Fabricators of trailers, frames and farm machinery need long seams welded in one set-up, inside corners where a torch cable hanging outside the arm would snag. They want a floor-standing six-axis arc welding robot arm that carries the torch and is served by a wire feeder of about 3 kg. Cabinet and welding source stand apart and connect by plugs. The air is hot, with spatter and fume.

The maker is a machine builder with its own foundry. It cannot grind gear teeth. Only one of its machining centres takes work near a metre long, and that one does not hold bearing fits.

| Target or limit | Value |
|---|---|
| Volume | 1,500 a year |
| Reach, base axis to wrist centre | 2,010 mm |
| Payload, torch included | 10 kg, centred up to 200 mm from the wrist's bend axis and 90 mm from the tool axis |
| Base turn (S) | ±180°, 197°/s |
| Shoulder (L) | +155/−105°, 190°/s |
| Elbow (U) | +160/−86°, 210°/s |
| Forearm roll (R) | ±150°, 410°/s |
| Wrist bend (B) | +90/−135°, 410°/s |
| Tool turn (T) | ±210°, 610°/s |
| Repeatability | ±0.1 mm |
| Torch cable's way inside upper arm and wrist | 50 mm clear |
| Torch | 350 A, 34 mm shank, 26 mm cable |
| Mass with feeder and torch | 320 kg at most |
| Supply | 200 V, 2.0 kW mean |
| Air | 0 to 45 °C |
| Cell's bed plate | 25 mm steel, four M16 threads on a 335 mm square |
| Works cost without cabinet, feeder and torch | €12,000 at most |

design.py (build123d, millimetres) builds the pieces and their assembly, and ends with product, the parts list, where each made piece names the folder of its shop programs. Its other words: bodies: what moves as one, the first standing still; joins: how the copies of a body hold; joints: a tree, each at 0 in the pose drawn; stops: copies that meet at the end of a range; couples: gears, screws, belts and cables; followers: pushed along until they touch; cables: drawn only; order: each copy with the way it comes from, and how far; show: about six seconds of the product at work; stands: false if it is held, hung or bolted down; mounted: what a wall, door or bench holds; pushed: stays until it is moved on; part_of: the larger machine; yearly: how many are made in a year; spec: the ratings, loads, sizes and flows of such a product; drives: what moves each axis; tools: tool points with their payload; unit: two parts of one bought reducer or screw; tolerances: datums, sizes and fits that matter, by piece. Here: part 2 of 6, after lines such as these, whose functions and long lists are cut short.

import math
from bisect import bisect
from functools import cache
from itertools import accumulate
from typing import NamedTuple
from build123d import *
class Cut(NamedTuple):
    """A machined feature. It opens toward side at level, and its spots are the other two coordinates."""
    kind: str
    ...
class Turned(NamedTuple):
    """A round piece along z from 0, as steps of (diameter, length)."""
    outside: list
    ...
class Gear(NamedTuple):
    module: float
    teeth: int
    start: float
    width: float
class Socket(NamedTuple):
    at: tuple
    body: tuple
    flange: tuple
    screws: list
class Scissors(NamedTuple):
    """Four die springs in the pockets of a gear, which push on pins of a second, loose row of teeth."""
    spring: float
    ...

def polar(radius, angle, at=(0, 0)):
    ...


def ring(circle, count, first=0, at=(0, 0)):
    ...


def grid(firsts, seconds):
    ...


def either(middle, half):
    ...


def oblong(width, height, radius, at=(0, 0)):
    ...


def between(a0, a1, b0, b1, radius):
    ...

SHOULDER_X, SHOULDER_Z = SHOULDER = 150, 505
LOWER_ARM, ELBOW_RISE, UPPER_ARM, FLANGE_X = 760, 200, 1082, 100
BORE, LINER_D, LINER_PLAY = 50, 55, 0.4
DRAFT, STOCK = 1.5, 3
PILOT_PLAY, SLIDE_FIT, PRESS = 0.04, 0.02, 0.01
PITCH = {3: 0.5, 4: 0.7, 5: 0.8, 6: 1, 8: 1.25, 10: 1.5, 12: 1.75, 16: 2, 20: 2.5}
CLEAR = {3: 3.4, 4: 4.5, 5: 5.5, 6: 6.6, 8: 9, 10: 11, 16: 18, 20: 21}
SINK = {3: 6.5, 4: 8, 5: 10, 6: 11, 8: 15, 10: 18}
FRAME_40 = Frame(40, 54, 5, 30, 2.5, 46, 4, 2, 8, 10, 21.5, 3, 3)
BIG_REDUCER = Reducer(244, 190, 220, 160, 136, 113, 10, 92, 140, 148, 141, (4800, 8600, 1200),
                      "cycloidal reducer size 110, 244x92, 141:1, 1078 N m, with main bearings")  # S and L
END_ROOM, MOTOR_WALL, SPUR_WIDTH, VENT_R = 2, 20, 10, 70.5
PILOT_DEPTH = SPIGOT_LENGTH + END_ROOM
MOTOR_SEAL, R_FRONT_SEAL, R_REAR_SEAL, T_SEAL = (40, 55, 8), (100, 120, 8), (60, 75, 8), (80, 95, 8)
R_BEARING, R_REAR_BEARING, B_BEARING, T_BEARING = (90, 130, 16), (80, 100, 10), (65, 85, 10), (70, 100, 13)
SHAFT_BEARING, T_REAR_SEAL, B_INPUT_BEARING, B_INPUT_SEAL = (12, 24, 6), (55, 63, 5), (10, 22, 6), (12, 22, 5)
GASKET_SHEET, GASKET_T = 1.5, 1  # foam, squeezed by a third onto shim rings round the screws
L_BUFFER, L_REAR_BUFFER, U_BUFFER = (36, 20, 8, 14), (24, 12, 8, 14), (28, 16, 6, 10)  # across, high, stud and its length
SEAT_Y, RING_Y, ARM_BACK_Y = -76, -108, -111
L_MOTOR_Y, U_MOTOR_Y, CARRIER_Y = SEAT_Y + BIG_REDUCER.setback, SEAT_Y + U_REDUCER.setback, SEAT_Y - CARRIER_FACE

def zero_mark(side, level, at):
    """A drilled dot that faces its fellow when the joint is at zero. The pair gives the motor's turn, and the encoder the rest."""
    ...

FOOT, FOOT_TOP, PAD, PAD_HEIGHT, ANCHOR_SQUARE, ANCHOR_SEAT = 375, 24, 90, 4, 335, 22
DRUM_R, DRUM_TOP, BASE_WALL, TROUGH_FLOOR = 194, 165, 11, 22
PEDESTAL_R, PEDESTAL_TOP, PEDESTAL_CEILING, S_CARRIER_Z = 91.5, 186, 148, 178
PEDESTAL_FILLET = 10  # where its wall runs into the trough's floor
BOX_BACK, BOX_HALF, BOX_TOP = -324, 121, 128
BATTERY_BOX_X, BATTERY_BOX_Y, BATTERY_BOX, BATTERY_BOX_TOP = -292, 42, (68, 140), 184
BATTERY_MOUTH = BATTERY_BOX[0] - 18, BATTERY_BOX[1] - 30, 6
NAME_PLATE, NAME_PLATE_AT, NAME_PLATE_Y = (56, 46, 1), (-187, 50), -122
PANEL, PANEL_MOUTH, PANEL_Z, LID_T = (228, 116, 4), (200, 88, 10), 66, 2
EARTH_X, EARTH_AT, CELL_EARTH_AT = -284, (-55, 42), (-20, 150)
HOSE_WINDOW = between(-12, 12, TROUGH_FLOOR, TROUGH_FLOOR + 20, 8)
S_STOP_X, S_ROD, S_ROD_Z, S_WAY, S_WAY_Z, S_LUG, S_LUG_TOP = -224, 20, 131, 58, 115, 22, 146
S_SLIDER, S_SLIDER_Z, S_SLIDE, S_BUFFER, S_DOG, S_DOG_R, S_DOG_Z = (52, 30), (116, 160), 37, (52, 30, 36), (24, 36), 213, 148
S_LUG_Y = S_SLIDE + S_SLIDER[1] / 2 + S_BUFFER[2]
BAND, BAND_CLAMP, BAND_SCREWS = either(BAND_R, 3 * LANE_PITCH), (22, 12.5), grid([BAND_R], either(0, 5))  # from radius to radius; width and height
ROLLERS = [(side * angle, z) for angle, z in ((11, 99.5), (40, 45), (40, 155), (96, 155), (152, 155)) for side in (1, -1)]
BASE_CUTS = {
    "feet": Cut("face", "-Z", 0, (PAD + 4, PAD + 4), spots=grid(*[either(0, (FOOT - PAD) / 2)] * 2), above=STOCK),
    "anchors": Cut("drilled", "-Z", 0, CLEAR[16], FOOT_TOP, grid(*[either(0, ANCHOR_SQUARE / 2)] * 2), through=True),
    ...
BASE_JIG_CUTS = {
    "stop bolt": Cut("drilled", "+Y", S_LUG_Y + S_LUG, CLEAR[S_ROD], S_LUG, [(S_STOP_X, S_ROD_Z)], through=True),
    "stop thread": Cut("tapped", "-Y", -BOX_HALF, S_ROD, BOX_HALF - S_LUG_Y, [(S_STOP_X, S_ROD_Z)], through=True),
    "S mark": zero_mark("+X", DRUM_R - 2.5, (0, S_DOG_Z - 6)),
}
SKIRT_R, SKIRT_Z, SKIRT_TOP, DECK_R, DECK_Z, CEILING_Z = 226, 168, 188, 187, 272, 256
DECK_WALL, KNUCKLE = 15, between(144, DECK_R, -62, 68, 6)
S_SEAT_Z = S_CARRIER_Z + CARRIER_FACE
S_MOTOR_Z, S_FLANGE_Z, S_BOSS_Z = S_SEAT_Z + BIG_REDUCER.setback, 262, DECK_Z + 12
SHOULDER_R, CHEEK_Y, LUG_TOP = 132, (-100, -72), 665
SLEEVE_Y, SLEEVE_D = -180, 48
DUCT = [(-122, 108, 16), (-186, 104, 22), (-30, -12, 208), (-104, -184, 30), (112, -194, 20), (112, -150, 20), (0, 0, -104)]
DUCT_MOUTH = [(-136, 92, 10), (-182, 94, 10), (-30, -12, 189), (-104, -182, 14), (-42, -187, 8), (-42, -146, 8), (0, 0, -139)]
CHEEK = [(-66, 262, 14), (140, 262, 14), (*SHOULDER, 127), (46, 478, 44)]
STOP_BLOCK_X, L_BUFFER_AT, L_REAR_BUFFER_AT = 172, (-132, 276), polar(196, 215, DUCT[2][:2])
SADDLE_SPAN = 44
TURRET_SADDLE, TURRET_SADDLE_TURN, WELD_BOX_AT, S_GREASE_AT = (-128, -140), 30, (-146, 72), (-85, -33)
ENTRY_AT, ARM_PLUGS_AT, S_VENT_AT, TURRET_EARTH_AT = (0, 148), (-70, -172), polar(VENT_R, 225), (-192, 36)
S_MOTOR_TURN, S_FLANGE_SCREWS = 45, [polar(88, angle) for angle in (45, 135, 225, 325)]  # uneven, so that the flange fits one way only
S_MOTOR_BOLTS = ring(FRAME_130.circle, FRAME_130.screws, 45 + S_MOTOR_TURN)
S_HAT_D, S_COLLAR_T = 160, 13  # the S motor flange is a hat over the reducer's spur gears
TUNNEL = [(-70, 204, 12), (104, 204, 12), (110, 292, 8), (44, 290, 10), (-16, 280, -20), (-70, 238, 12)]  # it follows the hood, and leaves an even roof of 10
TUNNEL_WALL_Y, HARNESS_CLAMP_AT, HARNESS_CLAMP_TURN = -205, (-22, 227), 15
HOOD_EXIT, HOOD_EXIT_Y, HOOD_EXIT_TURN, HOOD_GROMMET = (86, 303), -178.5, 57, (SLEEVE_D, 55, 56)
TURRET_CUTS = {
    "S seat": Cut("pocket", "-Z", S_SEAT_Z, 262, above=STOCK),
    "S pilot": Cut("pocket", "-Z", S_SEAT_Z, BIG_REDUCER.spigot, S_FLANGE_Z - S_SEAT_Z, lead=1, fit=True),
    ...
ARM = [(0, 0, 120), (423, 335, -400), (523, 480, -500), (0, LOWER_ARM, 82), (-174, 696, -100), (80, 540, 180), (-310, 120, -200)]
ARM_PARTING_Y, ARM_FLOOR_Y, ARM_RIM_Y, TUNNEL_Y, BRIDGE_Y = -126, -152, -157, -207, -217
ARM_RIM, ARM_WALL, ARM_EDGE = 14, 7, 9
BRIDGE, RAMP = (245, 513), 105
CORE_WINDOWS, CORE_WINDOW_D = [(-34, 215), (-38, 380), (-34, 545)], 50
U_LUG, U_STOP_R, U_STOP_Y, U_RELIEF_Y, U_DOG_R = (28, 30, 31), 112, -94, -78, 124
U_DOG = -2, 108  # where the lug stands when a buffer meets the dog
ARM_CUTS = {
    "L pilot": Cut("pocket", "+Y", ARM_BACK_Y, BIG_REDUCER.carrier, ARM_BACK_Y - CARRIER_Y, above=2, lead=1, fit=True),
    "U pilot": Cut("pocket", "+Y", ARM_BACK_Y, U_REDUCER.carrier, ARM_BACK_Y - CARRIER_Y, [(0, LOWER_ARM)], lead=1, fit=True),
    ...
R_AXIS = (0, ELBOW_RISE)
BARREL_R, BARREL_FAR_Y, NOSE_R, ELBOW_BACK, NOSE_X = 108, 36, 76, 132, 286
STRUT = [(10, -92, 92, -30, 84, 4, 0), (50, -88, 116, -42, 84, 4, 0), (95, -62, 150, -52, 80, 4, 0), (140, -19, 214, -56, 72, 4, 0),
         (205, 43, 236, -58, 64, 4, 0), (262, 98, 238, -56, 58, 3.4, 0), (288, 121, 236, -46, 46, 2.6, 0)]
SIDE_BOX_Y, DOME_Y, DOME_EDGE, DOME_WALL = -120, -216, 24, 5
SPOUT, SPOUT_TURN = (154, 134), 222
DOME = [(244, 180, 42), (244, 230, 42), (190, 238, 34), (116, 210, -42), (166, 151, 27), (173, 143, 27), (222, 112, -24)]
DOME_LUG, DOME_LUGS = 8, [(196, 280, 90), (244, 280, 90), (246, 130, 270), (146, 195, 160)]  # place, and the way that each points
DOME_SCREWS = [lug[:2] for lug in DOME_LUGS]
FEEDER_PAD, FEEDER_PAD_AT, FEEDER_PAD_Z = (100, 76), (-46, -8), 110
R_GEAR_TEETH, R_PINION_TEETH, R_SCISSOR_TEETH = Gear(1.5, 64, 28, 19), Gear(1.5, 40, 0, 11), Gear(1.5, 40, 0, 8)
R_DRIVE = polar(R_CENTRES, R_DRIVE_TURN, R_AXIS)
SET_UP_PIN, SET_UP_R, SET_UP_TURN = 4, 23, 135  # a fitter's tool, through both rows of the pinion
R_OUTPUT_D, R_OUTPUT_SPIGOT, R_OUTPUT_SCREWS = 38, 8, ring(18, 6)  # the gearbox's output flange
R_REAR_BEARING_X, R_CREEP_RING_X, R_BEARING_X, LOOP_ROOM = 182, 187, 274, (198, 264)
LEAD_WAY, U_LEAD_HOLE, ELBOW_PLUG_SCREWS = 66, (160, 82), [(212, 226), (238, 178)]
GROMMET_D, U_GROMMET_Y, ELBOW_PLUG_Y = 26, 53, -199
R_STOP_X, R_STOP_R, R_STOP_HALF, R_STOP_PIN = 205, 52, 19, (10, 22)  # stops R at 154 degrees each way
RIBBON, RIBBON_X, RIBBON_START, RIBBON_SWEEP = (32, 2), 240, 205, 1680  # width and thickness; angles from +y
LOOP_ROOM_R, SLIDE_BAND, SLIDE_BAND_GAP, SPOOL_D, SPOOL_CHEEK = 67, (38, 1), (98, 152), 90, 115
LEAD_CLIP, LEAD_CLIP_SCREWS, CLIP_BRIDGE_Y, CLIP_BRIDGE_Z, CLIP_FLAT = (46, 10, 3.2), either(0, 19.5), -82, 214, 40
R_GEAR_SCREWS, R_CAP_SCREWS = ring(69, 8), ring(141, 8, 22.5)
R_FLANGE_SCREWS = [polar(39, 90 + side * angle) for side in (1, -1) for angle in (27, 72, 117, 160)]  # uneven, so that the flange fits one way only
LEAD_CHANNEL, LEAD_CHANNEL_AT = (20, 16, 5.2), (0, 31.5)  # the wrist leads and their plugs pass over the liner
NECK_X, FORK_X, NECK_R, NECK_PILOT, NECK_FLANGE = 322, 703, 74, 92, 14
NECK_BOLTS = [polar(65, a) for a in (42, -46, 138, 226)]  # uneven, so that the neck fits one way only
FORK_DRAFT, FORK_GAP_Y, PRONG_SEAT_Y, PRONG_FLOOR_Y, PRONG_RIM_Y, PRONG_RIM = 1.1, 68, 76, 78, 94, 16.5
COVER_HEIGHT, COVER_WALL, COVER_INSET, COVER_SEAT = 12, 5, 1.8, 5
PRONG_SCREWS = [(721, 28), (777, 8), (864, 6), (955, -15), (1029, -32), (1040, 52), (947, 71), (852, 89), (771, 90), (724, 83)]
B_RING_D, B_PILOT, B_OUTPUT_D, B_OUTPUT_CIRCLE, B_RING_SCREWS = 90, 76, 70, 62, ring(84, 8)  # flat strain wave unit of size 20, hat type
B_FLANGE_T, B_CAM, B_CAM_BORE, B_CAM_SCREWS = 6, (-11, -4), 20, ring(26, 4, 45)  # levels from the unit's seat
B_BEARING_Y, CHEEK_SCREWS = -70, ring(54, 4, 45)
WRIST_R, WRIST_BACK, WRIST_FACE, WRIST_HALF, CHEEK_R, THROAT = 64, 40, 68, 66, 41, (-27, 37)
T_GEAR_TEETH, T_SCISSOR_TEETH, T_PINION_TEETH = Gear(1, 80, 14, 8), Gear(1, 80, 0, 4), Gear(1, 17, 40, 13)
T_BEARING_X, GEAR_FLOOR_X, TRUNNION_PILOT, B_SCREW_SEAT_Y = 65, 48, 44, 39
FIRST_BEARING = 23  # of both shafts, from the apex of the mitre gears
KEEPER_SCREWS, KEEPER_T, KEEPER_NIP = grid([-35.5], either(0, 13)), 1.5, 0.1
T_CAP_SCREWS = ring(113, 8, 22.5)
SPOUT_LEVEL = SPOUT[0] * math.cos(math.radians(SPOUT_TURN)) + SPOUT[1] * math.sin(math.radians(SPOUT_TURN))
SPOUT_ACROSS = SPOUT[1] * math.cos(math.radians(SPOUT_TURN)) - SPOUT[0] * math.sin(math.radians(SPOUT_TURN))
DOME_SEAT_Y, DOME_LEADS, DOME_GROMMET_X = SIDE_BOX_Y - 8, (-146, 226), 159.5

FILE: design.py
ELBOW_COVER_CUTS = {
    "rim": Cut("face", "+Y", SIDE_BOX_Y - GASKET_T, (176, 196), spots=[(208, 207)], above=STOCK + 1),
    "screws": Cut("drilled", "+Y", SIDE_BOX_Y - GASKET_T, 6, SIDE_BOX_Y - DOME_SEAT_Y, DOME_SCREWS, through=True),
    "plug seats": Cut("pocket", "+Y", ELBOW_PLUG_Y, 18, spots=ELBOW_PLUG_SCREWS, above=2),
    "plug screws": Cut("tapped", "+Y", ELBOW_PLUG_Y, 5, 10, ELBOW_PLUG_SCREWS),
    "seats": Cut("pocket", "-Y", DOME_SEAT_Y, 12, spots=DOME_SCREWS, above=2),
    "grommet seat": Cut("pocket", "-X", DOME_GROMMET_X, GROMMET_D + 5, spots=[DOME_LEADS], above=5),
    "lead hole": Cut("pocket", "-X", DOME_GROMMET_X, GROMMET_D, 12, [DOME_LEADS], through=True),
    "spout": Cut("pocket", "+spout", SPOUT_LEVEL + 10, SLEEVE_D + 2, 32, [(SLEEVE_Y, SPOUT_ACROSS)], through=True),
}


def fork_cover_cuts(sign):
    inner, outer = ("-Y", "+Y")[::sign]
    rim = PRONG_RIM_Y + GASKET_T
    return {
        "rim": Cut("face", inner, sign * rim, (436, 164), spots=[(924, 22)], above=STOCK),
        "screws": Cut("drilled", inner, sign * rim, CLEAR[4], COVER_SEAT, PRONG_SCREWS, through=True),
        "sinks": Cut("pocket", outer, sign * (rim + COVER_HEIGHT), SINK[4], COVER_HEIGHT - COVER_SEAT, PRONG_SCREWS),
    }


# ---------------------------------------------------------------- turned pieces

NIP = 0.3  # left open between two pieces that clamp a bearing ring; each of their depths is held to 0.05
# Each spur gear's teeth are this much thin, so that a mesh runs free with its centres 0.22 short; bores, fits and hardening take up 0.16 at worst.
BACKLASH, MITRE_PLAY = 0.08, 0.1
# The spur pairs of R and T are scissors gears: the loose teeth bear on the other flank, with 27 N m at R and 10 N m at T, and so leave no backlash.
# The R pinion goes into mesh with its rows wound up on the bench and held in line by a set-up pin, which is then drawn out through a plugged hole in the side box.
# T's loose row enters first, and a key in the pinion shaft's hub screw winds it up. Both are drawn in line with their gear and fast to it
R_SCISSORS, T_SCISSORS = Scissors(8, (1.9, 1.5), 108, 19, (5, 16)), Scissors(6, (1.4, 0.9), 39, 32, (4, 10))
SPRING_FREE, SPRING_FITTED, SPRING_TURNS, SCISSOR_PLAY = 15, 12.8, 7, 0.1


def spring_pockets(scissors, side, level):
    """Each is long enough for its pin to enter beside the free spring."""
    width, length, spots = scissors.spring + 1, SPRING_FREE + scissors.pin[0], ring(2 * scissors.radius, 4)
    return {"spring pockets along y": Cut("pocket", side, level, (width, length, 1.6), scissors.spring + 0.5, spots[::2]),
            "spring pockets along x": Cut("pocket", side, level, (length, width, 1.6), scissors.spring + 0.5, spots[1::2])}


def spring_seat(scissors):
    return -(SPRING_FREE + scissors.pin[0]) / 2


def scissor_cuts(scissors, width):
    d = scissors.pin[0]
    spots = [polar(spring_seat(scissors) + SPRING_FITTED + d / 2, turn + 90, polar(scissors.radius, turn)) for turn in range(0, 360, 90)]
    return {"pins": Cut("drilled", "+Z", width, d - 2 * PRESS, width + 1, spots, fit=True, through=True)}


def set_up_hole(width):
    return Cut("drilled", "+Z", width, SET_UP_PIN, width + 1, [polar(SET_UP_R, SET_UP_TURN)], fit=True, through=True)


LINER_GRIP = 12  # the liner slides in freely, and is pressed only this far
R_GEAR = Turned([(R_REAR_SEAL[0], R_GEAR_TEETH.start), (99, R_GEAR_TEETH.width), (86, 3), (R_REAR_BEARING[0] - PILOT_PLAY, 2)],
                [(BORE + 1, 2), (LINER_D - 0.08, LINER_GRIP), (56.5, 50 - LINER_GRIP)], 0.3)
R_GEAR_CUTS = {"screws": Cut("drilled", "+Z", R_GEAR.length, CLEAR[4], R_GEAR.length - R_GEAR_TEETH.start, R_GEAR_SCREWS, through=True)}
R_SHAFT_X = ELBOW_BACK + R_GEAR.length + NIP
R_SHAFT = Turned([(R_REAR_BEARING[0], 8 - NIP), (86, 76), (100, 6), (R_BEARING[0], 14 - NIP)], [(56, 16 - NIP), (LEAD_WAY, 88 - NIP)])
R_SHAFT_CUTS = {
    "gear screws": Cut("tapped", "-Z", 0, 4, 9, R_GEAR_SCREWS),
    "flange screws": Cut("tapped", "+Z", R_SHAFT.length, 5, 10, R_FLANGE_SCREWS),
    "lead channel": Cut("pocket", "+Z", R_SHAFT.length, LEAD_CHANNEL, 30, [LEAD_CHANNEL_AT]),
    "lead window": Cut("pocket", "+Y", 43, (34, 50, 8), 17, [(0, RIBBON_X + 1 - R_SHAFT_X)], through=True),
    "clip seat": Cut("pocket", "-X", -CLIP_FLAT, (42, LEAD_CLIP[0] + 2, 5.2), spots=[(0, RIBBON_X - R_SHAFT_X)], above=3),
    "clip screws": Cut("tapped", "-X", -CLIP_FLAT, 3, 7, [(0, RIBBON_X + x - R_SHAFT_X) for x in LEAD_CLIP_SCREWS], through=True),
    "stop pin": Cut("drilled", "-Y", -43, R_STOP_PIN[0] - 0.03, 11, [(0, R_STOP_X - R_SHAFT_X)], fit=True, through=True),
}
# The stop pin keys the spool and holds it against the shaft's collar. Its rear cheek parts the cable from the stop
SPOOL_X, SPOOL = 203, Turned([(SPOOL_D, 11), (SPOOL_CHEEK, 2), (SPOOL_D, 48), (SPOOL_CHEEK, 3.8)], [(86.3, 64.8)], 0.3)
SPOOL_CUTS = {
    "cable slit": Cut("pocket", "+Y", SPOOL_D / 2, (12, RIBBON[0] + 8, 3.2), 9, [(-15, RIBBON_X - SPOOL_X)], through=True),
    "clip window": Cut("pocket", "-X", -SPOOL_D / 2, (32, LEAD_CLIP[0] + 1, 3.2), 6, [(0, RIBBON_X - SPOOL_X)], through=True),
    "key notch": Cut("pocket", "-Y", -SPOOL_D / 2, (R_STOP_PIN[0] + 0.1, 2 * R_STOP_PIN[0] + 0.1, 3.2), 3, [(0, R_STOP_X - R_STOP_PIN[0] / 2 - SPOOL_X)], through=True),
}
R_FLANGE = Turned([(R_BEARING[0] - PILOT_PLAY, 2), (R_FRONT_SEAL[0], 12), (2 * NECK_R, 20), (NECK_PILOT - PILOT_PLAY, 3)], [(LEAD_WAY, 37)])
R_FLANGE_X = R_BEARING_X + R_BEARING[2] - 2
R_FLANGE_CUTS = {
    "sinks": Cut("pocket", "+Z", 37, 9.5, 15, R_FLANGE_SCREWS),
    "screws": Cut("drilled", "+Z", 22, CLEAR[5], 22, R_FLANGE_SCREWS, through=True),
    "neck bolts": Cut("tapped", "+Z", 34, 8, 13, NECK_BOLTS),
    "lead channel": Cut("pocket", "+Z", R_FLANGE.length, LEAD_CHANNEL, R_FLANGE.length, [LEAD_CHANNEL_AT], through=True),
    "R mark": zero_mark("+X", NECK_R, (0, 18)),
}
R_CAP = Turned([(2 * NOSE_R, 14 - NIP)], [(R_BEARING[1] + PILOT_PLAY, 4 - NIP), (116, 2), R_FRONT_SEAL[1:]])
R_CAP_CUTS = {"sinks": Cut("pocket", "+Z", R_CAP.length, SINK[4], 5, R_CAP_SCREWS),
              "screws": Cut("drilled", "+Z", R_CAP.length - 5, CLEAR[4], R_CAP.length - 5, R_CAP_SCREWS, through=True)}
R_HUB, R_HUB_PLATE = 27, (34, 1.5)  # the scissor gear turns on the hub, behind the plate
R_PINION = Turned([(63, R_PINION_TEETH.width), (R_HUB - PILOT_PLAY, R_SCISSOR_TEETH.width + SCISSOR_PLAY)], [(R_OUTPUT_SPIGOT, R_GEAR_TEETH.width + SCISSOR_PLAY)])
R_PINION_CUTS = {"screws": Cut("drilled", "+Z", R_PINION.length, CLEAR[5], R_PINION.length, R_OUTPUT_SCREWS, through=True),
                 "set-up pin": set_up_hole(R_PINION_TEETH.width), **spring_pockets(R_SCISSORS, "+Z", R_PINION_TEETH.width)}
R_SCISSOR = Turned([(63, R_SCISSOR_TEETH.width)], [(R_HUB, R_SCISSOR_TEETH.width)])
R_SCISSOR_CUTS = {**scissor_cuts(R_SCISSORS, R_SCISSOR.length), "set-up pin": set_up_hole(R_SCISSOR.length)}
LINER_X, LINER_LENGTH = ELBOW_BACK + 2, 573  # shut in between gear and fork, with 3 to grow when warm
LINER = Turned([(LINER_D, LINER_LENGTH)], [(BORE, LINER_LENGTH)], 0.8)
SNAP_RING = 53.8, 58.4, 1.5  # SW 55: groove, outside and thickness
SNAP_GROOVE = SNAP_RING[0], T_GEAR_TEETH.start - T_SCISSOR_TEETH.width - SCISSOR_PLAY - SNAP_RING[2], SNAP_RING[2] + 0.1
T_GEAR = Turned([(T_REAR_SEAL[0], T_GEAR_TEETH.start), (82, T_GEAR_TEETH.width), (76, 1), (T_BEARING[0] - PILOT_PLAY, 2)], [(BORE, 25)], 0.3, [SNAP_GROOVE])
T_GEAR_X, T_GEAR_SCREWS = T_BEARING_X + 2 - T_GEAR.length, [at for first in either(45, 11) for at in ring(63, 4, first)]
T_GEAR_CUTS = {
    "sinks": Cut("pocket", "-Z", T_GEAR_TEETH.start, SINK[3], 3.5, T_GEAR_SCREWS),
    "screws": Cut("drilled", "-Z", T_GEAR_TEETH.start + 3.5, CLEAR[3], 7.5, T_GEAR_SCREWS, through=True),
    **spring_pockets(T_SCISSORS, "-Z", T_GEAR_TEETH.start),
}
T_SCISSOR = Turned([(82, T_SCISSOR_TEETH.width)], [(T_REAR_SEAL[0] + PILOT_PLAY, T_SCISSOR_TEETH.width)], 0.3)
T_SCISSOR_CUTS = scissor_cuts(T_SCISSORS, T_SCISSOR.length)
TOOL_SPIGOT, TOOL_CIRCLE = 62, 56
TOOL_DOWEL, ADAPTER_SCREWS = polar(TOOL_CIRCLE / 2, 112.5), ring(TOOL_CIRCLE, 4, 45)
TOOL_FLANGE = Turned([(T_BEARING[0], 11 - NIP), (T_SEAL[0], 17), (TOOL_SPIGOT - PILOT_PLAY, 5)], [(BORE, 33 - NIP)], 0.3)
TOOL_FLANGE_CUTS = {
    "gear screws": Cut("tapped", "-Z", 0, 3, 6, T_GEAR_SCREWS),
    "tool screws": Cut("tapped", "+Z", TOOL_FLANGE.length, 4, 8, ring(TOOL_CIRCLE, 8)),
    "dowel": Cut("drilled", "+Z", TOOL_FLANGE.length, 4, 7, [TOOL_DOWEL], fit=True),
    "T mark": zero_mark("+Z", TOOL_FLANGE.length - 5, (36.5, 0)),
}
T_CAP = Turned([(2 * WRIST_R, 22 - NIP)], [(T_BEARING[1] + PILOT_PLAY, 10 - NIP), (88, 4), T_SEAL[1:]], 1)
T_CAP_CUTS = {
    "sinks": Cut("pocket", "+Z", T_CAP.length, SINK[4], 4.5, T_CAP_SCREWS),
    "screws": Cut("drilled", "+Z", T_CAP.length - 4.5, CLEAR[4], T_CAP.length - 4.5, T_CAP_SCREWS, through=True),
    "T mark": zero_mark("+Z", T_CAP.length, (51.5, 0)),
}
# Each shaft of the T drive runs in a matched pair of angular contact bearings, back to back. Its end screws clamp gear, shim and inner rings.
# The rings of the input pair butt on each other, so that no turned length adds to the preload that their maker ground in. The trunnion's lip takes the mitre gear's thrust.
# Here and on the B input shaft only the inner rings are pressed, as a second press fit would pinch the balls. The fixed outer rings slide in with retaining compound.
COLLAR, BEARING_SEAT, BEARING_PAIR, PAIR_START = 1.5, SHAFT_BEARING[1] + SLIDE_FIT, 2 * SHAFT_BEARING[2], 8
BORE_RING = 21.3, 24.8, 1  # SB 24: inside, groove and thickness
TRUNNION = Turned([(TRUNNION_PILOT - PILOT_PLAY, 2.5), (B_BEARING[0] + PRESS, 14), (70, 5)], [(37, 3), (BEARING_SEAT, PAIR_START - 3 + BEARING_PAIR), (20.5, COLLAR)], 0.3,
                  recesses=[(BORE_RING[1], PAIR_START - BORE_RING[2] - 0.1, BORE_RING[2] + 0.1)])
TRUNNION_CUTS = {"sinks": Cut("pocket", "+Z", TRUNNION.length, SINK[4], 7, CHEEK_SCREWS), "screws": Cut("drilled", "+Z", 14.5, CLEAR[4], 12, CHEEK_SCREWS, through=True)}
MITRE, MITRE_HUB, MITRE_SHIM = Gear(1.5, 20, 11, 7), 20, (12, 15, 0.5)  # from the apex; the shims are picked for 0.02 of backlash
MITRE_BACK = FIRST_BEARING - MITRE_SHIM[2]
SHAFT_START, JOURNAL, END_WASHER = 11.5, SHAFT_BEARING[0] + PRESS, (5.3, 15, 2)  # journals m5
KEY, KEY_DEPTHS, KEY_STARTS = (4, 4, 10), (2.5, 1.8), (0, 25)  # DIN 6885 B, tight in shaft and hub; for the mitre gear and the pulley
SPACER_LENGTH = GEAR_FLOOR_X + KEEPER_NIP - FIRST_BEARING - 2 * SHAFT_BEARING[2]
INNER_SPACER, OUTER_SPACER = (Turned([(d, SPACER_LENGTH)], [(bore, SPACER_LENGTH)], 0.3) for d, bore in ((15.5, 12.1), (23.9, 20.5)))  # ground as a pair
T_PINION = Turned([(JOURNAL, GEAR_FLOOR_X + KEEPER_NIP - SHAFT_START), (14.4, 3.5 - KEEPER_NIP), (19, T_PINION_TEETH.width)], edge=0.3)
T_PINION_CUTS = {
    "keyway": Cut("pocket", "+Y", SHAFT_BEARING[0] / 2, (KEY[0], KEY[2] + KEY[0], 1.95), KEY_DEPTHS[0], [(0, KEY[2] / 2)]),
    "gear screw": Cut("tapped", "-Z", 0, 5, 9),
}
T_INPUT = Turned([(JOURNAL, FIRST_BEARING + BEARING_PAIR - SHAFT_START), (15.5, COLLAR), (JOURNAL, KEY[2])], edge=0.3)
T_INPUT_CUTS = {
    **T_PINION_CUTS,
    "keyway": T_PINION_CUTS["keyway"]._replace(spots=[(0, start + KEY[2] / 2) for start in KEY_STARTS], above=2),
    "pulley screw": Cut("tapped", "+Z", T_INPUT.length, 5, 9),
}
# The B unit is sold bare. Its wave generator is screwed to a shaft that runs in two bearings: one in the input cover, by the pulley, and one that floats in the wrist
B_COVER_Z, B_SHAFT_Z, B_COVER_T, B_COVER_LIP, B_CAM_FLANGE = -3.5, -24.5, 3, 1, 2.5
B_COVER = Turned([(30, 7.5), (B_OUTPUT_D - SLIDE_FIT, 2), (B_RING_D, B_COVER_T)], [(B_INPUT_BEARING[1] + SLIDE_FIT, 11.5), (19, B_COVER_LIP)], 0.3)
B_COVER_CUTS = {"screws": Cut("drilled", "+Z", B_COVER.length, CLEAR[3], B_COVER_T, B_RING_SCREWS, through=True)}
B_SHAFT = Turned([(B_INPUT_BEARING[0] + PRESS, B_INPUT_BEARING[2]), (12.5, 5), (32, B_CAM_FLANGE), (B_CAM_BORE - SLIDE_FIT, 6), (B_INPUT_SEAL[0], 7),
                  (B_INPUT_BEARING[0] + PRESS, 8), (FRAME_40.shaft - SLIDE_FIT, FRAME_40.shaft_length - FRAME_40.shoulder)], edge=0.3)
B_KEY, B_KEY_DEPTH = (FRAME_40.key, FRAME_40.key, 8), 1.7  # DIN 6885 B
B_SHAFT_CUTS = {
    "keyway": Cut("pocket", "+X", FRAME_40.shaft / 2, (B_KEY[0], B_KEY[2] + B_KEY[0], 1.45), B_KEY_DEPTH, [(0, B_SHAFT.length - B_KEY[2] / 2)]),
    "pulley screw": Cut("tapped", "+Z", B_SHAFT.length, 3, 8),
    "cam screws": Cut("drilled", "-Z", B_CAM[0] - B_CAM_FLANGE - B_SHAFT_Z, CLEAR[3], B_CAM_FLANGE, B_CAM_SCREWS, through=True),
}
PULLEY_Y, PULLEY_WIDTH, TOOTH_WIDTH, BELT_PITCH, BELT_WIDTH, BELT_BACK, PITCH_LINE = 86, 12, 9.5, 5, 9, 1.7, 0.57  # HTD 5M
GROOVE_DEPTH, GROOVE_R, TIP_R = 2.2, 1.55, 0.5  # HTD 5M
SMALL_TEETH, T_TEETH, WASHER, WASHER_RECESS = 20, 42, (36, 1), 2.5


def pulley_d(teeth):
    return round(teeth * BELT_PITCH / math.pi - 2 * PITCH_LINE, 2)


def pulley_rim(teeth):
    return [(round(pulley_d(teeth)) + 5, 1.5), (pulley_d(teeth), TOOTH_WIDTH)]


def belt_groove(teeth):
    """The outline of the groove that faces +x: a round floor, flanks that flare by 5 degrees, and rounded tips."""
    r, half = pulley_d(teeth) / 2, GROOVE_R + TIP_R + 0.01
    tip = math.sqrt((r - TIP_R) ** 2 - half ** 2)
    return [(r - GROOVE_DEPTH + GROOVE_R, 0, GROOVE_R), (tip, -half, -TIP_R), (r + 1, -half - 0.5, 0.5), (r + 1, half + 0.5, 0.5), (tip, half, -TIP_R)]


SMALL_PULLEY = Turned([(14, 1), *pulley_rim(SMALL_TEETH)], [(FRAME_40.shaft, PULLEY_WIDTH)], 0.3)
T_PULLEY = Turned([(15.5, 2), *pulley_rim(T_TEETH)], [(SHAFT_BEARING[0], 10.5), (18, WASHER_RECESS)], 0.3)


# ---------------------------------------------------------------- torch and feeder

ADAPTER_X, POST_Z, CLAMP_X, TORCH_SHANK = FLANGE_X - 4.5, (-35, -25), (180, 225), 34
ADAPTER = Turned([(86, 12), (76, 58)], [(TOOL_SPIGOT + 0.08, 4.5), (44, 65.5)])
POST_SCREWS, CLAMP_SCREWS = (136, 155), grid((191, 214), either(0, 22))
SMALL_DOWEL, POST_DOWELS, POST_PLAY = (4, 10), grid((127, 161), [8]), 0.03  # a round and a diamond pin set the clamp on the post, and bear a knock on the nozzle
ADAPTER_CUTS = {
    "window": Cut("pocket", "+Z", ADAPTER.length, (110, 80, 12), ADAPTER.length - 20, [(0, POST_Z[1] + 40)]),
    "sinks": Cut("pocket", "+Z", 20, SINK[4], 5.5, ADAPTER_SCREWS),
    "screws": Cut("drilled", "-Z", 4.5, CLEAR[4], 10, ADAPTER_SCREWS, through=True),
    "dowel": Cut("drilled", "-Z", 4.5, SMALL_DOWEL[0] - 2 * PRESS, 6, [TOOL_DOWEL], fit=True),
    "flat": Cut("pocket", "-Y", POST_Z[0], (56, 56, 7), spots=[(0, 52)], above=3),
    "post screws": Cut("tapped", "-Y", POST_Z[0], 6, 10, [(0, x - ADAPTER_X) for x in POST_SCREWS], through=True),
    "post dowels": Cut("drilled", "-Y", POST_Z[0], SMALL_DOWEL[0] - 2 * PRESS, 6, [(y, x - ADAPTER_X) for x, y in POST_DOWELS], fit=True),
}
CLAMP = [(124, -43, 2), (223, -43, 2), (223, 26, 2), (182, 26, 2), (173.5, -28.5, -6.5), (124, -37, 2)]
CLAMP_Y, CAP_Y, CLAMP_CAP = (-16, 23), (-23, -0.5), between(*CLAMP_X, -28, 28, 2)
CLAMP_CUTS = {
    "split": Cut("pocket", "-Y", CLAMP_Y[0], (76, 70, 7), 0.5 - CLAMP_Y[0], [(202, 6)]),
    "screws": Cut("tapped", "-Y", 0.5, 4, 10, CLAMP_SCREWS),
    "bore": Cut("pocket", "+X", CLAMP_X[1], TORCH_SHANK, 45, through=True),
    "post screws": Cut("drilled", "-Z", -45, CLEAR[6], 10, grid(POST_SCREWS, [0]), through=True),
    "post dowels": Cut("drilled", "-Z", -45, SMALL_DOWEL[0] + POST_PLAY, 11, POST_DOWELS, fit=True, through=True),
}
CLAMP_CAP_CUTS = {
    "sinks": Cut("pocket", "-Y", CAP_Y[0], SINK[4], 6, CLAMP_SCREWS),
    "screws": Cut("drilled", "-Y", CAP_Y[0] + 6, CLEAR[4], 16.5, CLAMP_SCREWS, through=True),
    "bore": CLAMP_CUTS["bore"],
}
NECK_START, NECK_BEND_R, NECK_BEND, INSULATOR_LENGTH, NOZZLE_LENGTH = 372, 90, 28, 28, 85
FEEDER_Z, BRACKET_X, BRACKET_HALF, BRACKET_HEIGHT, BRACKET_T = 142, (-140, 6), 35, 28, 3
INSULATOR, INSULATOR_Z = between(-104, 4, -BRACKET_HALF, BRACKET_HALF, 3), (120, FEEDER_Z)
SIDE_SCREWS, VALVE_SCREWS, FEEDER_SCREWS = grid((-74, -8), [130]), grid((-130, -114), [-14]), grid((-95, -23), either(0, 26))
INSULATOR_CUTS = {
    "feeder screws": Cut("tapped", "+Z", FEEDER_Z, 6, 14, FEEDER_SCREWS),
    "near screws": Cut("tapped", "-Y", -BRACKET_HALF, 6, 15, SIDE_SCREWS),
    "far screws": Cut("tapped", "+Y", BRACKET_HALF, 6, 15, SIDE_SCREWS),
}
FEED_ROLLS, FEED_KNOBS = [*grid((-84, -38), either(ELBOW_RISE, 14)), (-61, 167)], (-128, -8)
FEEDER_HEADS = {6: [(-134, 156), (-108, 166), (-8, 168)], -14: [(-112, 188), (-126, 202)], -16: [(-6, 196)]}  # the unit's own screws, by the level of their face

# ---------------------------------------------------------------- sheet pieces and electrics

WELD_CABLE_D, SADDLE_T, SADDLE_WIDTH, SADDLE_SLOPE, DUCT_COVER_T = 20, 1.5, 22, 75, 3
SADDLE_BENDS = [(SADDLE_SLOPE, SADDLE_T), (-2 * SADDLE_SLOPE, WELD_CABLE_D / 2), (SADDLE_SLOPE, SADDLE_T)]  # angle, inside radius
SADDLE_LEGS = [15, 10.6, 10.6, 15]
BRACKET_BENDS = [(90, BRACKET_T)] * 2
BRACKET_LEGS = [BRACKET_HEIGHT - 2 * BRACKET_T, 2 * (BRACKET_HALF - BRACKET_T), BRACKET_HEIGHT - 2 * BRACKET_T]
# On the connector plate, across and down
POWER_SOCKET = Socket((-40, -22), (111, 34), (140, 43), grid(either(0, 65), either(0, 16)))  # Han 24B bulkhead housing
ENCODER_SOCKET = Socket((68, 22), (56, 30), (84, 40), grid(either(0, 36), either(0, 14)))
WELD_SOCKET, GREASE_PORT, USER_SOCKET, GAS_PORTS = (-84, 22), (-31, 22), (7, 22), [(50, -22), (87, -22)]
PORT_D, PORT_SCREWS, WELD_CORES = 24, [(-13, -13), (13, 13)], ring(11.5, 3, 90)
FLANGE_T, SOCKET_FLANGE_T, SOCKET_DEPTH, GLAND_LENGTH = 3, 4, 16, 12
# Under the battery lid
BOARD, BOARD_AT, BOARD_HOLES, STANDOFF = (42, 58, 1.6), (0, -23), grid(either(0, 16), either(0, 24)), (4.2, 8)
BOARD_INLET, BOARD_OUTLET = (0, -12), (0, 20)
BATTERY_AT, BATTERY_HOLES = (0, 32), grid(either(0, 19), [0])
STANDOFFS = [(at[0] + x, at[1] + y) for at, holes in ((BOARD_AT, BOARD_HOLES), (BATTERY_AT, BATTERY_HOLES)) for x, y in holes]
CLINCH = {4: (5.4, 7.9, 2), 6: (8.7, 11, 4)}  # self-clinching nuts: shank, body, height
WELD_BOX_SCREWS = grid([WELD_BOX_AT[0] - 25], either(WELD_BOX_AT[1], 12))
WELD_GLAND_AT = WELD_BOX_AT[0] - 2, WELD_BOX_AT[1] - 19, 298
ARM_PLUG_SCREWS = grid(either(ARM_PLUGS_AT[0], 14), [ARM_PLUGS_AT[1] + 8])
WRIST_PLUG_X, WRIST_PLUG_SCREWS = (540, 610), grid((552, 598), [0])
U_GROMMET_WAYS, COVER_GROMMET_WAYS = [(8, (-3, 3)), (6, (5, -5))], [(6, at) for at in grid(*[either(0, 5)] * 2)]
TURRET_SADDLE_SCREWS = ring(SADDLE_SPAN, 2, TURRET_SADDLE_TURN, TURRET_SADDLE)


# ================================================================ modelling aids

X, Y, Z = Vector(1, 0, 0), Vector(0, 1, 0), Vector(0, 0, 1)
SPOUT_WAY = X.rotate(Axis.Y, -SPOUT_TURN)
SIDES = {"+X": (Y, Z, X), "-X": (Y, Z, -X), "+Y": (X, Z, Y), "-Y": (X, Z, -Y), "+Z": (X, Y, Z), "-Z": (X, Y, -Z),
         "+spout": (Y, SPOUT_WAY.cross(Y), SPOUT_WAY),
         **{f"+spoke {angle}": (Y.rotate(Axis.Z, angle), Z, X.rotate(Axis.Z, angle)) for angle, _ in ROLLERS}}


def on(side, level, at=(0, 0)):
    """The plane that looks toward side, at that level and spot."""
    u, v, out = SIDES[side]
    return Plane(u * at[0] + v * at[1] + out * (level if side[0] == "+" else -level), u, out)


def contour(circles, inset=0):
    """The face inside the tangents round circles (x, y, radius), listed anticlockwise."""
    circles = [(x, y, r - inset) for x, y, r in circles]
    pairs = list(zip(circles, circles[1:] + circles[:1]))
    normals = [math.degrees(math.atan2(b[1] - a[1], b[0] - a[0]) + math.asin((a[2] - b[2]) / math.dist(a[:2], b[:2]))) - 90 for a, b in pairs]
    edges = []
    for (a, b), before, after in zip(pairs, normals[-1:] + normals, normals):
        sweep = (after - before) % 360 if a[2] > 0 else -((before - after) % 360)
        edges.append(Edge.make_three_point_arc(*(polar(a[2], before + sweep * f, a) for f in (0, 0.5, 1))))
        edges.append(Edge.make_line(polar(a[2], after, a), polar(b[2], after, b)))
    return Face(Wire(edges))


def disc(radius, at=(0, 0)):
    return Face(Wire.make_circle(radius, Plane((*at, 0))))


def pad(outline, axis, start, end, taper=0, edge=0, heel=0):
    """An outline, drawn in the other two coordinates, extruded along axis with draft; edge rounds its far rim, heel its near one."""
    face = outline if isinstance(outline, Face) else contour(outline)
    plane = {"X": Plane.YZ.offset(start), "Y": Plane.XZ.offset(-start), "Z": Plane.XY.offset(start)}[axis]
    way = SIDES["+" + axis][2] * math.copysign(1, end - start)
    face = plane * face
    with BuildPart() as part:
        extrude(face, abs(end - start), way)
        if taper:
            draft(part.faces().sort_by(Axis((0, 0, 0), way))[1:-1], Plane(plane.origin, z_dir=way), taper)
        for radius, rim in ((edge, -1), (heel, 0)):
            if radius:
                fillet(part.faces().sort_by(Axis((0, 0, 0), way))[rim].edges(), radius)
    return part.part.solid()


def pillow(outline, axis, parting, low, high, taper=DRAFT, edge=0):
    """Two pads, back to back on the parting."""
    return pad(outline, axis, parting, low, taper, edge).fuse(pad(outline, axis, parting, high, taper, edge))


def spun(points):
    """A solid of revolution about z from corners (radius, z)."""
    return Solid.revolve(Face(Wire.make_polygon([(r, 0, z) for r, z in points])), 360, Axis.Z)


def tube(outside, bore, z0, z1):
    return spun([(bore / 2, z0), (outside / 2, z0), (outside / 2, z1), (bore / 2, z1)])


def cross_section(x, y0, y1, z0, z1, fullness, mid, slope):
    """A superellipse across x whose halves lean in from mid by slope."""
    y, half, edges = (y0 + y1) / 2, (y1 - y0) / 2, []
    for high, power in zip((z1 - mid, z0 - mid), fullness):
        lean = min(slope * abs(high), 0.6 * half)
        turns = [k * math.pi / 400 for k in range(401)]
        rise = [abs(math.sin(t)) ** (2 / power) if 0 < k < 400 else 0 for k, t in enumerate(turns)]
        fine = [Vector(x, y + (half - lean * r) * math.copysign(abs(math.cos(t)) ** (2 / power), math.cos(t)), mid + high * r) for t, r in zip(turns, rise)]
        run = [0, *accumulate((b - a).length for a, b in zip(fine, fine[1:]))]
        spots = [(bisect(run, s := run[-1] * k / 12) - 1, s) for k in range(1, 12)]
        points = [fine[0], *(fine[i] + (fine[i + 1] - fine[i]) * ((s - run[i]) / (run[i + 1] - run[i])) for i, s in spots), fine[-1]]
        ways = [Vector(0, -lean, way * high).normalized() * (run[-1] / 12) for way in (1, -1)]
        edges.append(Edge.make_spline(points, ways, parameters=list(range(13)), scale=False))
    return Wire(edges)


def lofted(rows, at=Plane.XY, count=20):
    """A smooth solid through rows, which are first spaced evenly on curves that do not overshoot."""
    flat = [(*r[:5], *(r[5] if isinstance(r[5], tuple) else (r[5], r[5])), r[6]) for r in rows]
    steps = [math.hypot(b[0] - a[0], max(abs(v - u) for u, v in zip(a[1:5], b[1:5]))) for a, b in zip(flat, flat[1:])]
    rates = [[(v - u) / h for u, v in zip(a, b)] for a, b, h in zip(flat, flat[1:], steps)]
    slopes = [rates[0], *([2 * p * q / (p + q) if p * q > 0 else 0 for p, q in zip(a, b)] for a, b in zip(rates, rates[1:])), rates[-1]]
    wires = []
    for i in range(count):
        s, k = i * sum(steps) / (count - 1), 0
        while k < len(steps) - 1 and s > steps[k]:
            s, k = s - steps[k], k + 1
        t, h = s / steps[k], steps[k]
        r = [(1 + 2 * t) * (1 - t) ** 2 * a + t * (1 - t) ** 2 * h * p + t * t * (3 - 2 * t) * b + t * t * (t - 1) * h * q
             for a, b, p, q in zip(flat[k], flat[k + 1], slopes[k], slopes[k + 1])]
        wires.append(at * cross_section(*r[:5], r[5:7], r[7], math.tan(math.radians(2))))
    return Solid.make_loft(wires)


def drill_depth(cut):
    """How deep the drill's full diameter goes."""
    if cut.kind == "tapped":
        return cut.depth + (2.5 if cut.through else 2) * PITCH[cut.size]
    return cut.depth + cut.through


def cutter(cut):
    """The room that a feature takes, with its mouth at z = 0."""
    if cut.kind == "face":
        return Solid.make_box(*cut.size, cut.above + 1, Plane((-cut.size[0] / 2, -cut.size[1] / 2, 0)))
    top, floor = cut.above + bool(cut.above) / 2, -cut.depth - cut.through / 2
    if isinstance(cut.size, tuple):
        return pad(oblong(*cut.size), "Z", floor, top)
    r = cut.size / 2
    if cut.kind == "flute":  # from its first spot to its second
        return pad([(0, 0, r), (0, top, r)], "X", 0, math.dist(*cut.spots))
    mouth = [(r, -cut.lead), (r + cut.lead, 0), *([(r, 0)] if top else [])] if cut.lead else []
    mouth += [(r, top)] if top or not cut.lead else []
    if cut.kind in ("pocket", "groove"):
        return spun([(cut.island / 2, top), (cut.island / 2, floor), (r, floor), *mouth])
    deep = drill_depth(cut)
    if cut.kind == "drilled":
        return spun([(0, top), (0, -deep - r * math.tan(math.radians(20))), (r, -deep), *mouth])
    core, thread = r - PITCH[cut.size] / 2, cut.depth + 2 * PITCH[cut.size] * cut.through
    return spun([(0, top), (0, -deep - core * math.tan(math.radians(20))), (core, -deep), (core, -thread), (r, -thread), *mouth])


def machine(cuts):
    """Takes the listed features from the part that is being built, one after the other."""
    for cut in cuts.values():
        tool, spots = cutter(cut), cut.spots[:1] if cut.kind == "flute" else cut.spots
        add([on(cut.side, cut.level, at).location * tool for at in spots], mode=Mode.SUBTRACT)


def blend(part, radius, above=-math.inf):
    """Rounds the seam that the last feature made, or what lies of it above a height."""
    fillet([edge for edge in part.edges(Select.NEW) if edge.center().Z > above], radius)

# ================================================================ castings: skin with stock, cored rooms, machining

@cache
def base_skin():
    with BuildPart() as skin:
        add(pad(disc(DRUM_R), "Z", PAD_HEIGHT, DRUM_TOP, 1.1, 3))
        add(pad(between(BOX_BACK - 6, -100, -BOX_HALF, BOX_HALF, 12), "Z", PAD_HEIGHT, BOX_TOP, 1.1, 6))
        blend(skin, 8, PAD_HEIGHT + 1)
        add(pad(oblong(FOOT, FOOT, 14), "Z", PAD_HEIGHT, FOOT_TOP, DRAFT, 3))
        blend(skin, 4, PAD_HEIGHT + 1)
        add(pad(oblong(BATTERY_BOX[0] + 2, BATTERY_BOX[1], 8, (BATTERY_BOX_X, BATTERY_BOX_Y)), "Z", BOX_TOP - 12, BATTERY_BOX_TOP + STOCK, 1.1))
        blend(skin, 3)
        add(pad(oblong(NAME_PLATE[0] + 12, 16, 4, (NAME_PLATE_AT[0], NAME_PLATE_Y + 5.5)), "Z", PAD_HEIGHT, 78, 1.1))
        for at in BASE_CUTS["feet"].spots:
            add(pad(oblong(PAD, PAD, 14, at), "Z", PAD_HEIGHT, -STOCK, 3))
        for y in either(0, S_LUG_Y + S_LUG / 2):
            add(pad(oblong(S_WAY, S_LUG + 2 * STOCK, 3, (S_STOP_X, y)), "Z", S_WAY_Z, S_LUG_TOP, DRAFT))
        add(pad(oblong(S_WAY - 2 * STOCK, 2 * (S_LUG_Y - STOCK) + 2, 8, (S_STOP_X, 0)), "Z", S_LUG_TOP, S_WAY_Z + STOCK, DRAFT), mode=Mode.SUBTRACT)
        add(base_pedestal())
    return skin.part


@cache
def base_pedestal():
    """Carries the S reducer, inside the trough of the cable loop."""
    with BuildPart() as pedestal:
        add(pad(disc(PEDESTAL_R), "Z", TROUGH_FLOOR - 2, PEDESTAL_TOP, 1.1, 6))
        add(pad(disc(BAND[0]), "Z", TROUGH_FLOOR - 2, TROUGH_FLOOR))
        blend(pedestal, PEDESTAL_FILLET, TROUGH_FLOOR - 1)
    return pedestal.part


def pedestal_hollow():
    return pad(disc(PEDESTAL_R - 10), "Z", PAD_HEIGHT, PEDESTAL_CEILING - STOCK, 1.1, 3)


@cache
def base_rooms():
    with BuildPart() as rooms:
        add(pad(oblong(*PANEL_MOUTH, (0, PANEL_Z)), "X", BOX_BACK - 20, -140))
        add(pad(between(S_STOP_X - 36, -130, -BOX_HALF, BOX_HALF, 6), "Z", BOX_TOP, S_WAY_Z - 13, edge=5), mode=Mode.SUBTRACT)  # the roof under the S stop
        add(pad(disc(DRUM_R - BASE_WALL), "Z", DRUM_TOP + 10, TROUGH_FLOOR, edge=5))
        add(base_pedestal(), mode=Mode.SUBTRACT)
        add(pad(HOSE_WINDOW, "X", -PEDESTAL_R - PEDESTAL_FILLET - 6, 18 - PEDESTAL_R))
        add(pad([(*EARTH_AT, 7), (EARTH_AT[0], 14, 9)], "X", EARTH_X - 2, EARTH_X + 20), mode=Mode.SUBTRACT)
        add(pad(oblong(*BATTERY_MOUTH, (BATTERY_BOX_X, BATTERY_BOX_Y)), "Z", 90, BATTERY_BOX_TOP + 10))
    return rooms.part


def make_base():
    with BuildPart() as base:
        add(base_skin())
        add(base_rooms(), mode=Mode.SUBTRACT)
        add(pedestal_hollow(), mode=Mode.SUBTRACT)
        machine(BASE_CUTS | BASE_JIG_CUTS)
    return base.part


@cache
def turret_skin():
    buttress = [(236, 84, 166, -70, 84, (2.2, 3), -20), (272, 74, 182, -94, 122, (2.2, 3.5), -25), (305, 73, 191, -97, 116, (2.3, 4), -36),
                (410, 73, 237, -97, 56, (2.6, 4), -55), (505, 78, 274, -97, 6, (3, 4), -62), (585, 92, 236, -94, -36, 3, -64)]
    with BuildPart() as skin:
        add(pad(disc(SKIRT_R), "Z", SKIRT_Z, SKIRT_TOP, DRAFT, 5))
        add(pad(disc(DECK_R), "Z", SKIRT_TOP - 2, DECK_Z, DRAFT, 10))
        blend(skin, 8)
        add(pad(contour(DUCT, -8), "Z", SKIRT_Z, SKIRT_TOP - 1, DRAFT, 5))
        add(pad(DUCT, "Z", SKIRT_Z + 2, DECK_Z, 1.1, 2))
        add(pad([(-18, 250, 12), (116, 200, 12), (116, 298, 12), (44, 290, 20)], "Y", -146, -211, edge=5, heel=5))  # hood of the sleeve
        blend(skin, 4)
        add(pad(disc(112), "Z", DECK_Z - 4, S_BOSS_Z, 5, 6))
        add(pad(CHEEK, "Y", *CHEEK_Y[::-1], edge=12, heel=6))
        add(pad(disc(SHOULDER_R, SHOULDER), "Y", RING_Y - STOCK, -26, edge=14))
        add(lofted(buttress, Plane.ZX))
        blend(skin, 8)
        add(pad(disc(100, SHOULDER), "Y", -30, L_MOTOR_Y + STOCK, 3, 4))  # boss of the L motor
        add(pad(oblong(74, 46, 6, TURRET_CUTS["lug face"].spots[0]), "Z", 615, LUG_TOP + STOCK, DRAFT))
        blend(skin, 6)
        add(pad([(96, 212, 6), (122, 212, 6), (STOP_BLOCK_X - 4, 256, 6), (STOP_BLOCK_X - 4, 286, 6), (96, 286, 6)], "Y", -84, -152, edge=4, heel=4))
        add(pad(oblong(*S_DOG, 4, (S_DOG_R, 0)), "Z", SKIRT_Z, S_DOG_Z, DRAFT, 2))  # dog of the S stop
    return skin.part


def cored_steps(reducer):
    """Diameter and floor of the bores that a reducer lies in."""
    return (reducer.flange + 2, SEAT_Y), (reducer.spigot, SEAT_Y + PILOT_DEPTH), (reducer.room, SEAT_Y + reducer.tail + END_ROOM)


def hood_exit():
    """On the sleeve's axis, at the lower end of its grommet."""
    x, z = polar(-HOOD_GROMMET[2] / 2, HOOD_EXIT_TURN, HOOD_EXIT)
    return Pos(x, HOOD_EXIT_Y, z) * Rot(0, 90 - HOOD_EXIT_TURN, 0)


@cache
def turret_rooms():
    buttress = [(246, 128, 166, -64, 70, 2.4, -24), (272, 112, 168, -76, 84, 2.4, -26), (305, 97, 178, -82, 96, 2.4, -36),
                (350, 95, 197, -82, 72, 2.5, -44), (398, 95, 216, -46, 46, 2.6, -20)]
    with BuildPart() as rooms:
        add(pad(disc(DECK_R - DECK_WALL), "Z", SKIRT_Z - 10, CEILING_Z, edge=8))
        add(pad(disc(BAND[1] + 8), "Z", SKIRT_Z - 10, S_SEAT_Z, 11))  # for the cable bands
        add(lofted(buttress, Plane.ZX))
        add(pad(disc(DECK_R - DECK_WALL), "Z", S_SEAT_Z, DECK_Z - 3, edge=8) & pad(KNUCKLE, "Z", S_SEAT_Z, DECK_Z))  # an even wall where deck and buttress meet
        add(pad(disc(128), "Z", S_BOSS_Z, S_SEAT_Z - STOCK), mode=Mode.SUBTRACT)
        add(pad(disc(SHOULDER_R, SHOULDER), "Y", RING_Y, -44), mode=Mode.SUBTRACT)
        add(pad(disc(BIG_REDUCER.spigot / 2 - STOCK), "Z", S_SEAT_Z - 10, S_FLANGE_Z - STOCK))
        add(pad(disc(S_HAT_D / 2 - STOCK), "Z", S_SEAT_Z, S_BOSS_Z))
        add(pad(disc(S_HAT_D / 2 + 4), "Z", S_BOSS_Z, S_MOTOR_Z + 4))
        add(pad([(*at, 28) for at in ring(114, 4, 45 + S_MOTOR_TURN)], "Z", S_BOSS_Z + 2, 388))
        add(pad(disc(70), "Z", 360, 570))
        add([pad(disc(10, at), "Z", 360, 570) for at in S_MOTOR_BOLTS])  # for the key
        add(pad(oblong(54, 32, 5, ENTRY_AT), "Z", CEILING_Z - 12, DECK_Z + 10))
        add(pad(DUCT_MOUTH, "Z", DECK_Z + 10, SKIRT_TOP, edge=5))
        add(pad(TUNNEL, "Y", -153, TUNNEL_WALL_Y))
        add(pad(between(-56, -4, 236, CEILING_Z + 5, 8), "Y", -138.5, -160))  # room for the harness clamp
        add(hood_exit() * pad(disc(HOOD_GROMMET[1] / 2 - 1), "Z", -4, HOOD_GROMMET[2] + 10))
        add(pad(between(50, 94, -162, -138, 4), "Z", 194, CEILING_Z - 2))
        for reach, level in (*cored_steps(BIG_REDUCER), (48, L_MOTOR_Y + 10)):
            add(pad(disc(reach / 2 - STOCK, SHOULDER), "Y", RING_Y - 20, level - STOCK))
        add(pad(disc(93, SHOULDER), "Y", 110, L_MOTOR_Y + STOCK, edge=5))
    return rooms.part


def make_turret():
    with BuildPart() as turret:
        add(turret_skin())
        add(turret_rooms(), mode=Mode.SUBTRACT)
        machine(TURRET_CUTS)
    return turret.part


@cache
def lower_arm_skin():
    low, high = BRIDGE
    flank = [(-100, -150, 5), (-100, 880, 5), (ARM_RIM_Y + 5, 880, 5), (ARM_RIM_Y - 120, high + RAMP + 40, -120), (BRIDGE_Y + 40, high, 40),
             (BRIDGE_Y + 40, low, 40), (ARM_RIM_Y - 120, low - RAMP - 40, -120), (ARM_RIM_Y + 5, -150, 5)]
    with BuildPart() as skin:
        add(pad(ARM, "Y", ARM_PARTING_Y, BRIDGE_Y - 5, DRAFT))
        add(pad(flank, "X", -200, 200), mode=Mode.INTERSECT)
        blend(skin, ARM_EDGE)
        add(pad(ARM, "Y", ARM_PARTING_Y, ARM_BACK_Y, DRAFT, ARM_EDGE))
        add(pad(oblong(U_LUG[0] + 2 * STOCK, U_LUG[1], 3, (0, LOWER_ARM - U_STOP_R - 1)), "Y", ARM_BACK_Y - 1, ARM_BACK_Y + U_LUG[2], 1.1))
    return skin.part


@cache
def lower_arm_channel():
    """The sleeve's way, open but for the bridge."""
    with BuildPart() as channel:
        add(pad(contour(ARM, ARM_RIM), "Y", BRIDGE_Y - 12, ARM_FLOOR_Y, edge=4))
        add(pad(between(BRIDGE_Y - 30, TUNNEL_Y, *BRIDGE, 4), "X", -200, 200), mode=Mode.SUBTRACT)
    return channel.part


@cache
def lower_arm_hollow():
    with BuildPart() as hollow:
        add(pad(contour(ARM, ARM_WALL + 3), "Y", ARM_FLOOR_Y + ARM_WALL, ARM_BACK_Y - ARM_WALL, edge=5, heel=5))
        add(pad(between(-200, 200, 104, LOWER_ARM - U_STOP_R - 20, 5), "Y", BRIDGE_Y, 0), mode=Mode.INTERSECT)
        for at in CORE_WINDOWS:
            add(pad(disc(CORE_WINDOW_D / 2, at), "Y", ARM_PARTING_Y, ARM_BACK_Y + 30, 3))
    return hollow.part


def make_lower_arm():
    with BuildPart() as arm:
        add(lower_arm_skin())
        add(lower_arm_channel(), mode=Mode.SUBTRACT)
        add(lower_arm_hollow(), mode=Mode.SUBTRACT)
        machine(ARM_CUTS)
    return arm.part


def ear(x, y, heading):
    """The outline of a screw lug that stands out from a wall."""
    return [(x, y, DOME_LUG), (*polar(-22, heading, (x, y)), DOME_LUG + 7)]


def elbow_dog():
    """A sector whose ends lie flat on the U buffers."""
    middle, half = sum(U_DOG) / 2, (U_DOG[1] - U_DOG[0]) / 2
    apex = polar((U_LUG[0] / 2 + U_BUFFER[1]) / math.sin(math.radians(half)), middle)
    sector = [(*apex, 2), *((*polar(2 * U_DOG_R, angle, apex), 2) for angle in U_DOG)]
    with BuildSketch() as outline:
        add(contour(sector))
        Circle(U_DOG_R + 2, mode=Mode.INTERSECT)
        Circle(BARREL_R - 30, mode=Mode.SUBTRACT)
        fillet(outline.vertices(), 5)
    return pad(outline.face(), "Y", 0, RING_Y - STOCK, 1.1)


@cache
def elbow_skin():
    nose = pad(disc(NOSE_R, R_AXIS), "X", ELBOW_BACK - 10, NOSE_X + 10) & pillow(between(ELBOW_BACK - 4, NOSE_X + 4, 100, 300, 5), "Y", 0, -90, 90)
    with BuildPart() as skin:
        add(pad(disc(BARREL_R), "Y", 0, RING_Y - STOCK, 1.1))
        add(pad(disc(BARREL_R), "Y", 0, BARREL_FAR_Y, DRAFT, 8))
        add(lofted(STRUT, Plane.XZ))
        blend(skin, 10)
        add(pad(disc(U_DOG_R), "Y", U_RELIEF_Y, RING_Y - 8), mode=Mode.SUBTRACT)  # the way of the U stop's lug
        add(nose)
        add(pad(contour(DOME, -2.3), "Y", 0, SIDE_BOX_Y - STOCK, 1.1))
        add(pad(contour(DOME, -2.3), "Y", 0, 24, 20))
        for lug in DOME_LUGS:
            add(pad(contour(ear(*lug), -2.3), "Y", 0, SIDE_BOX_Y - STOCK, 1.1))
            add(pad(contour(ear(*lug), -2.3), "Y", 0, 12, 20))
        add(pad(between(ELBOW_BACK - 6, 196, R_DRIVE[1] - 49, R_DRIVE[1] + 46, 12), "Y", 0, SIDE_BOX_Y + 1, 1.1, 6))
        x, y = FEEDER_PAD_AT
        add(pillow(between(*either(x, FEEDER_PAD[0] / 2), 40, FEEDER_PAD_Z + STOCK + 1, 6), "Y", 0, *either(y, FEEDER_PAD[1] / 2)))
        blend(skin, 2.5)
        add(elbow_dog())
    return skin.part
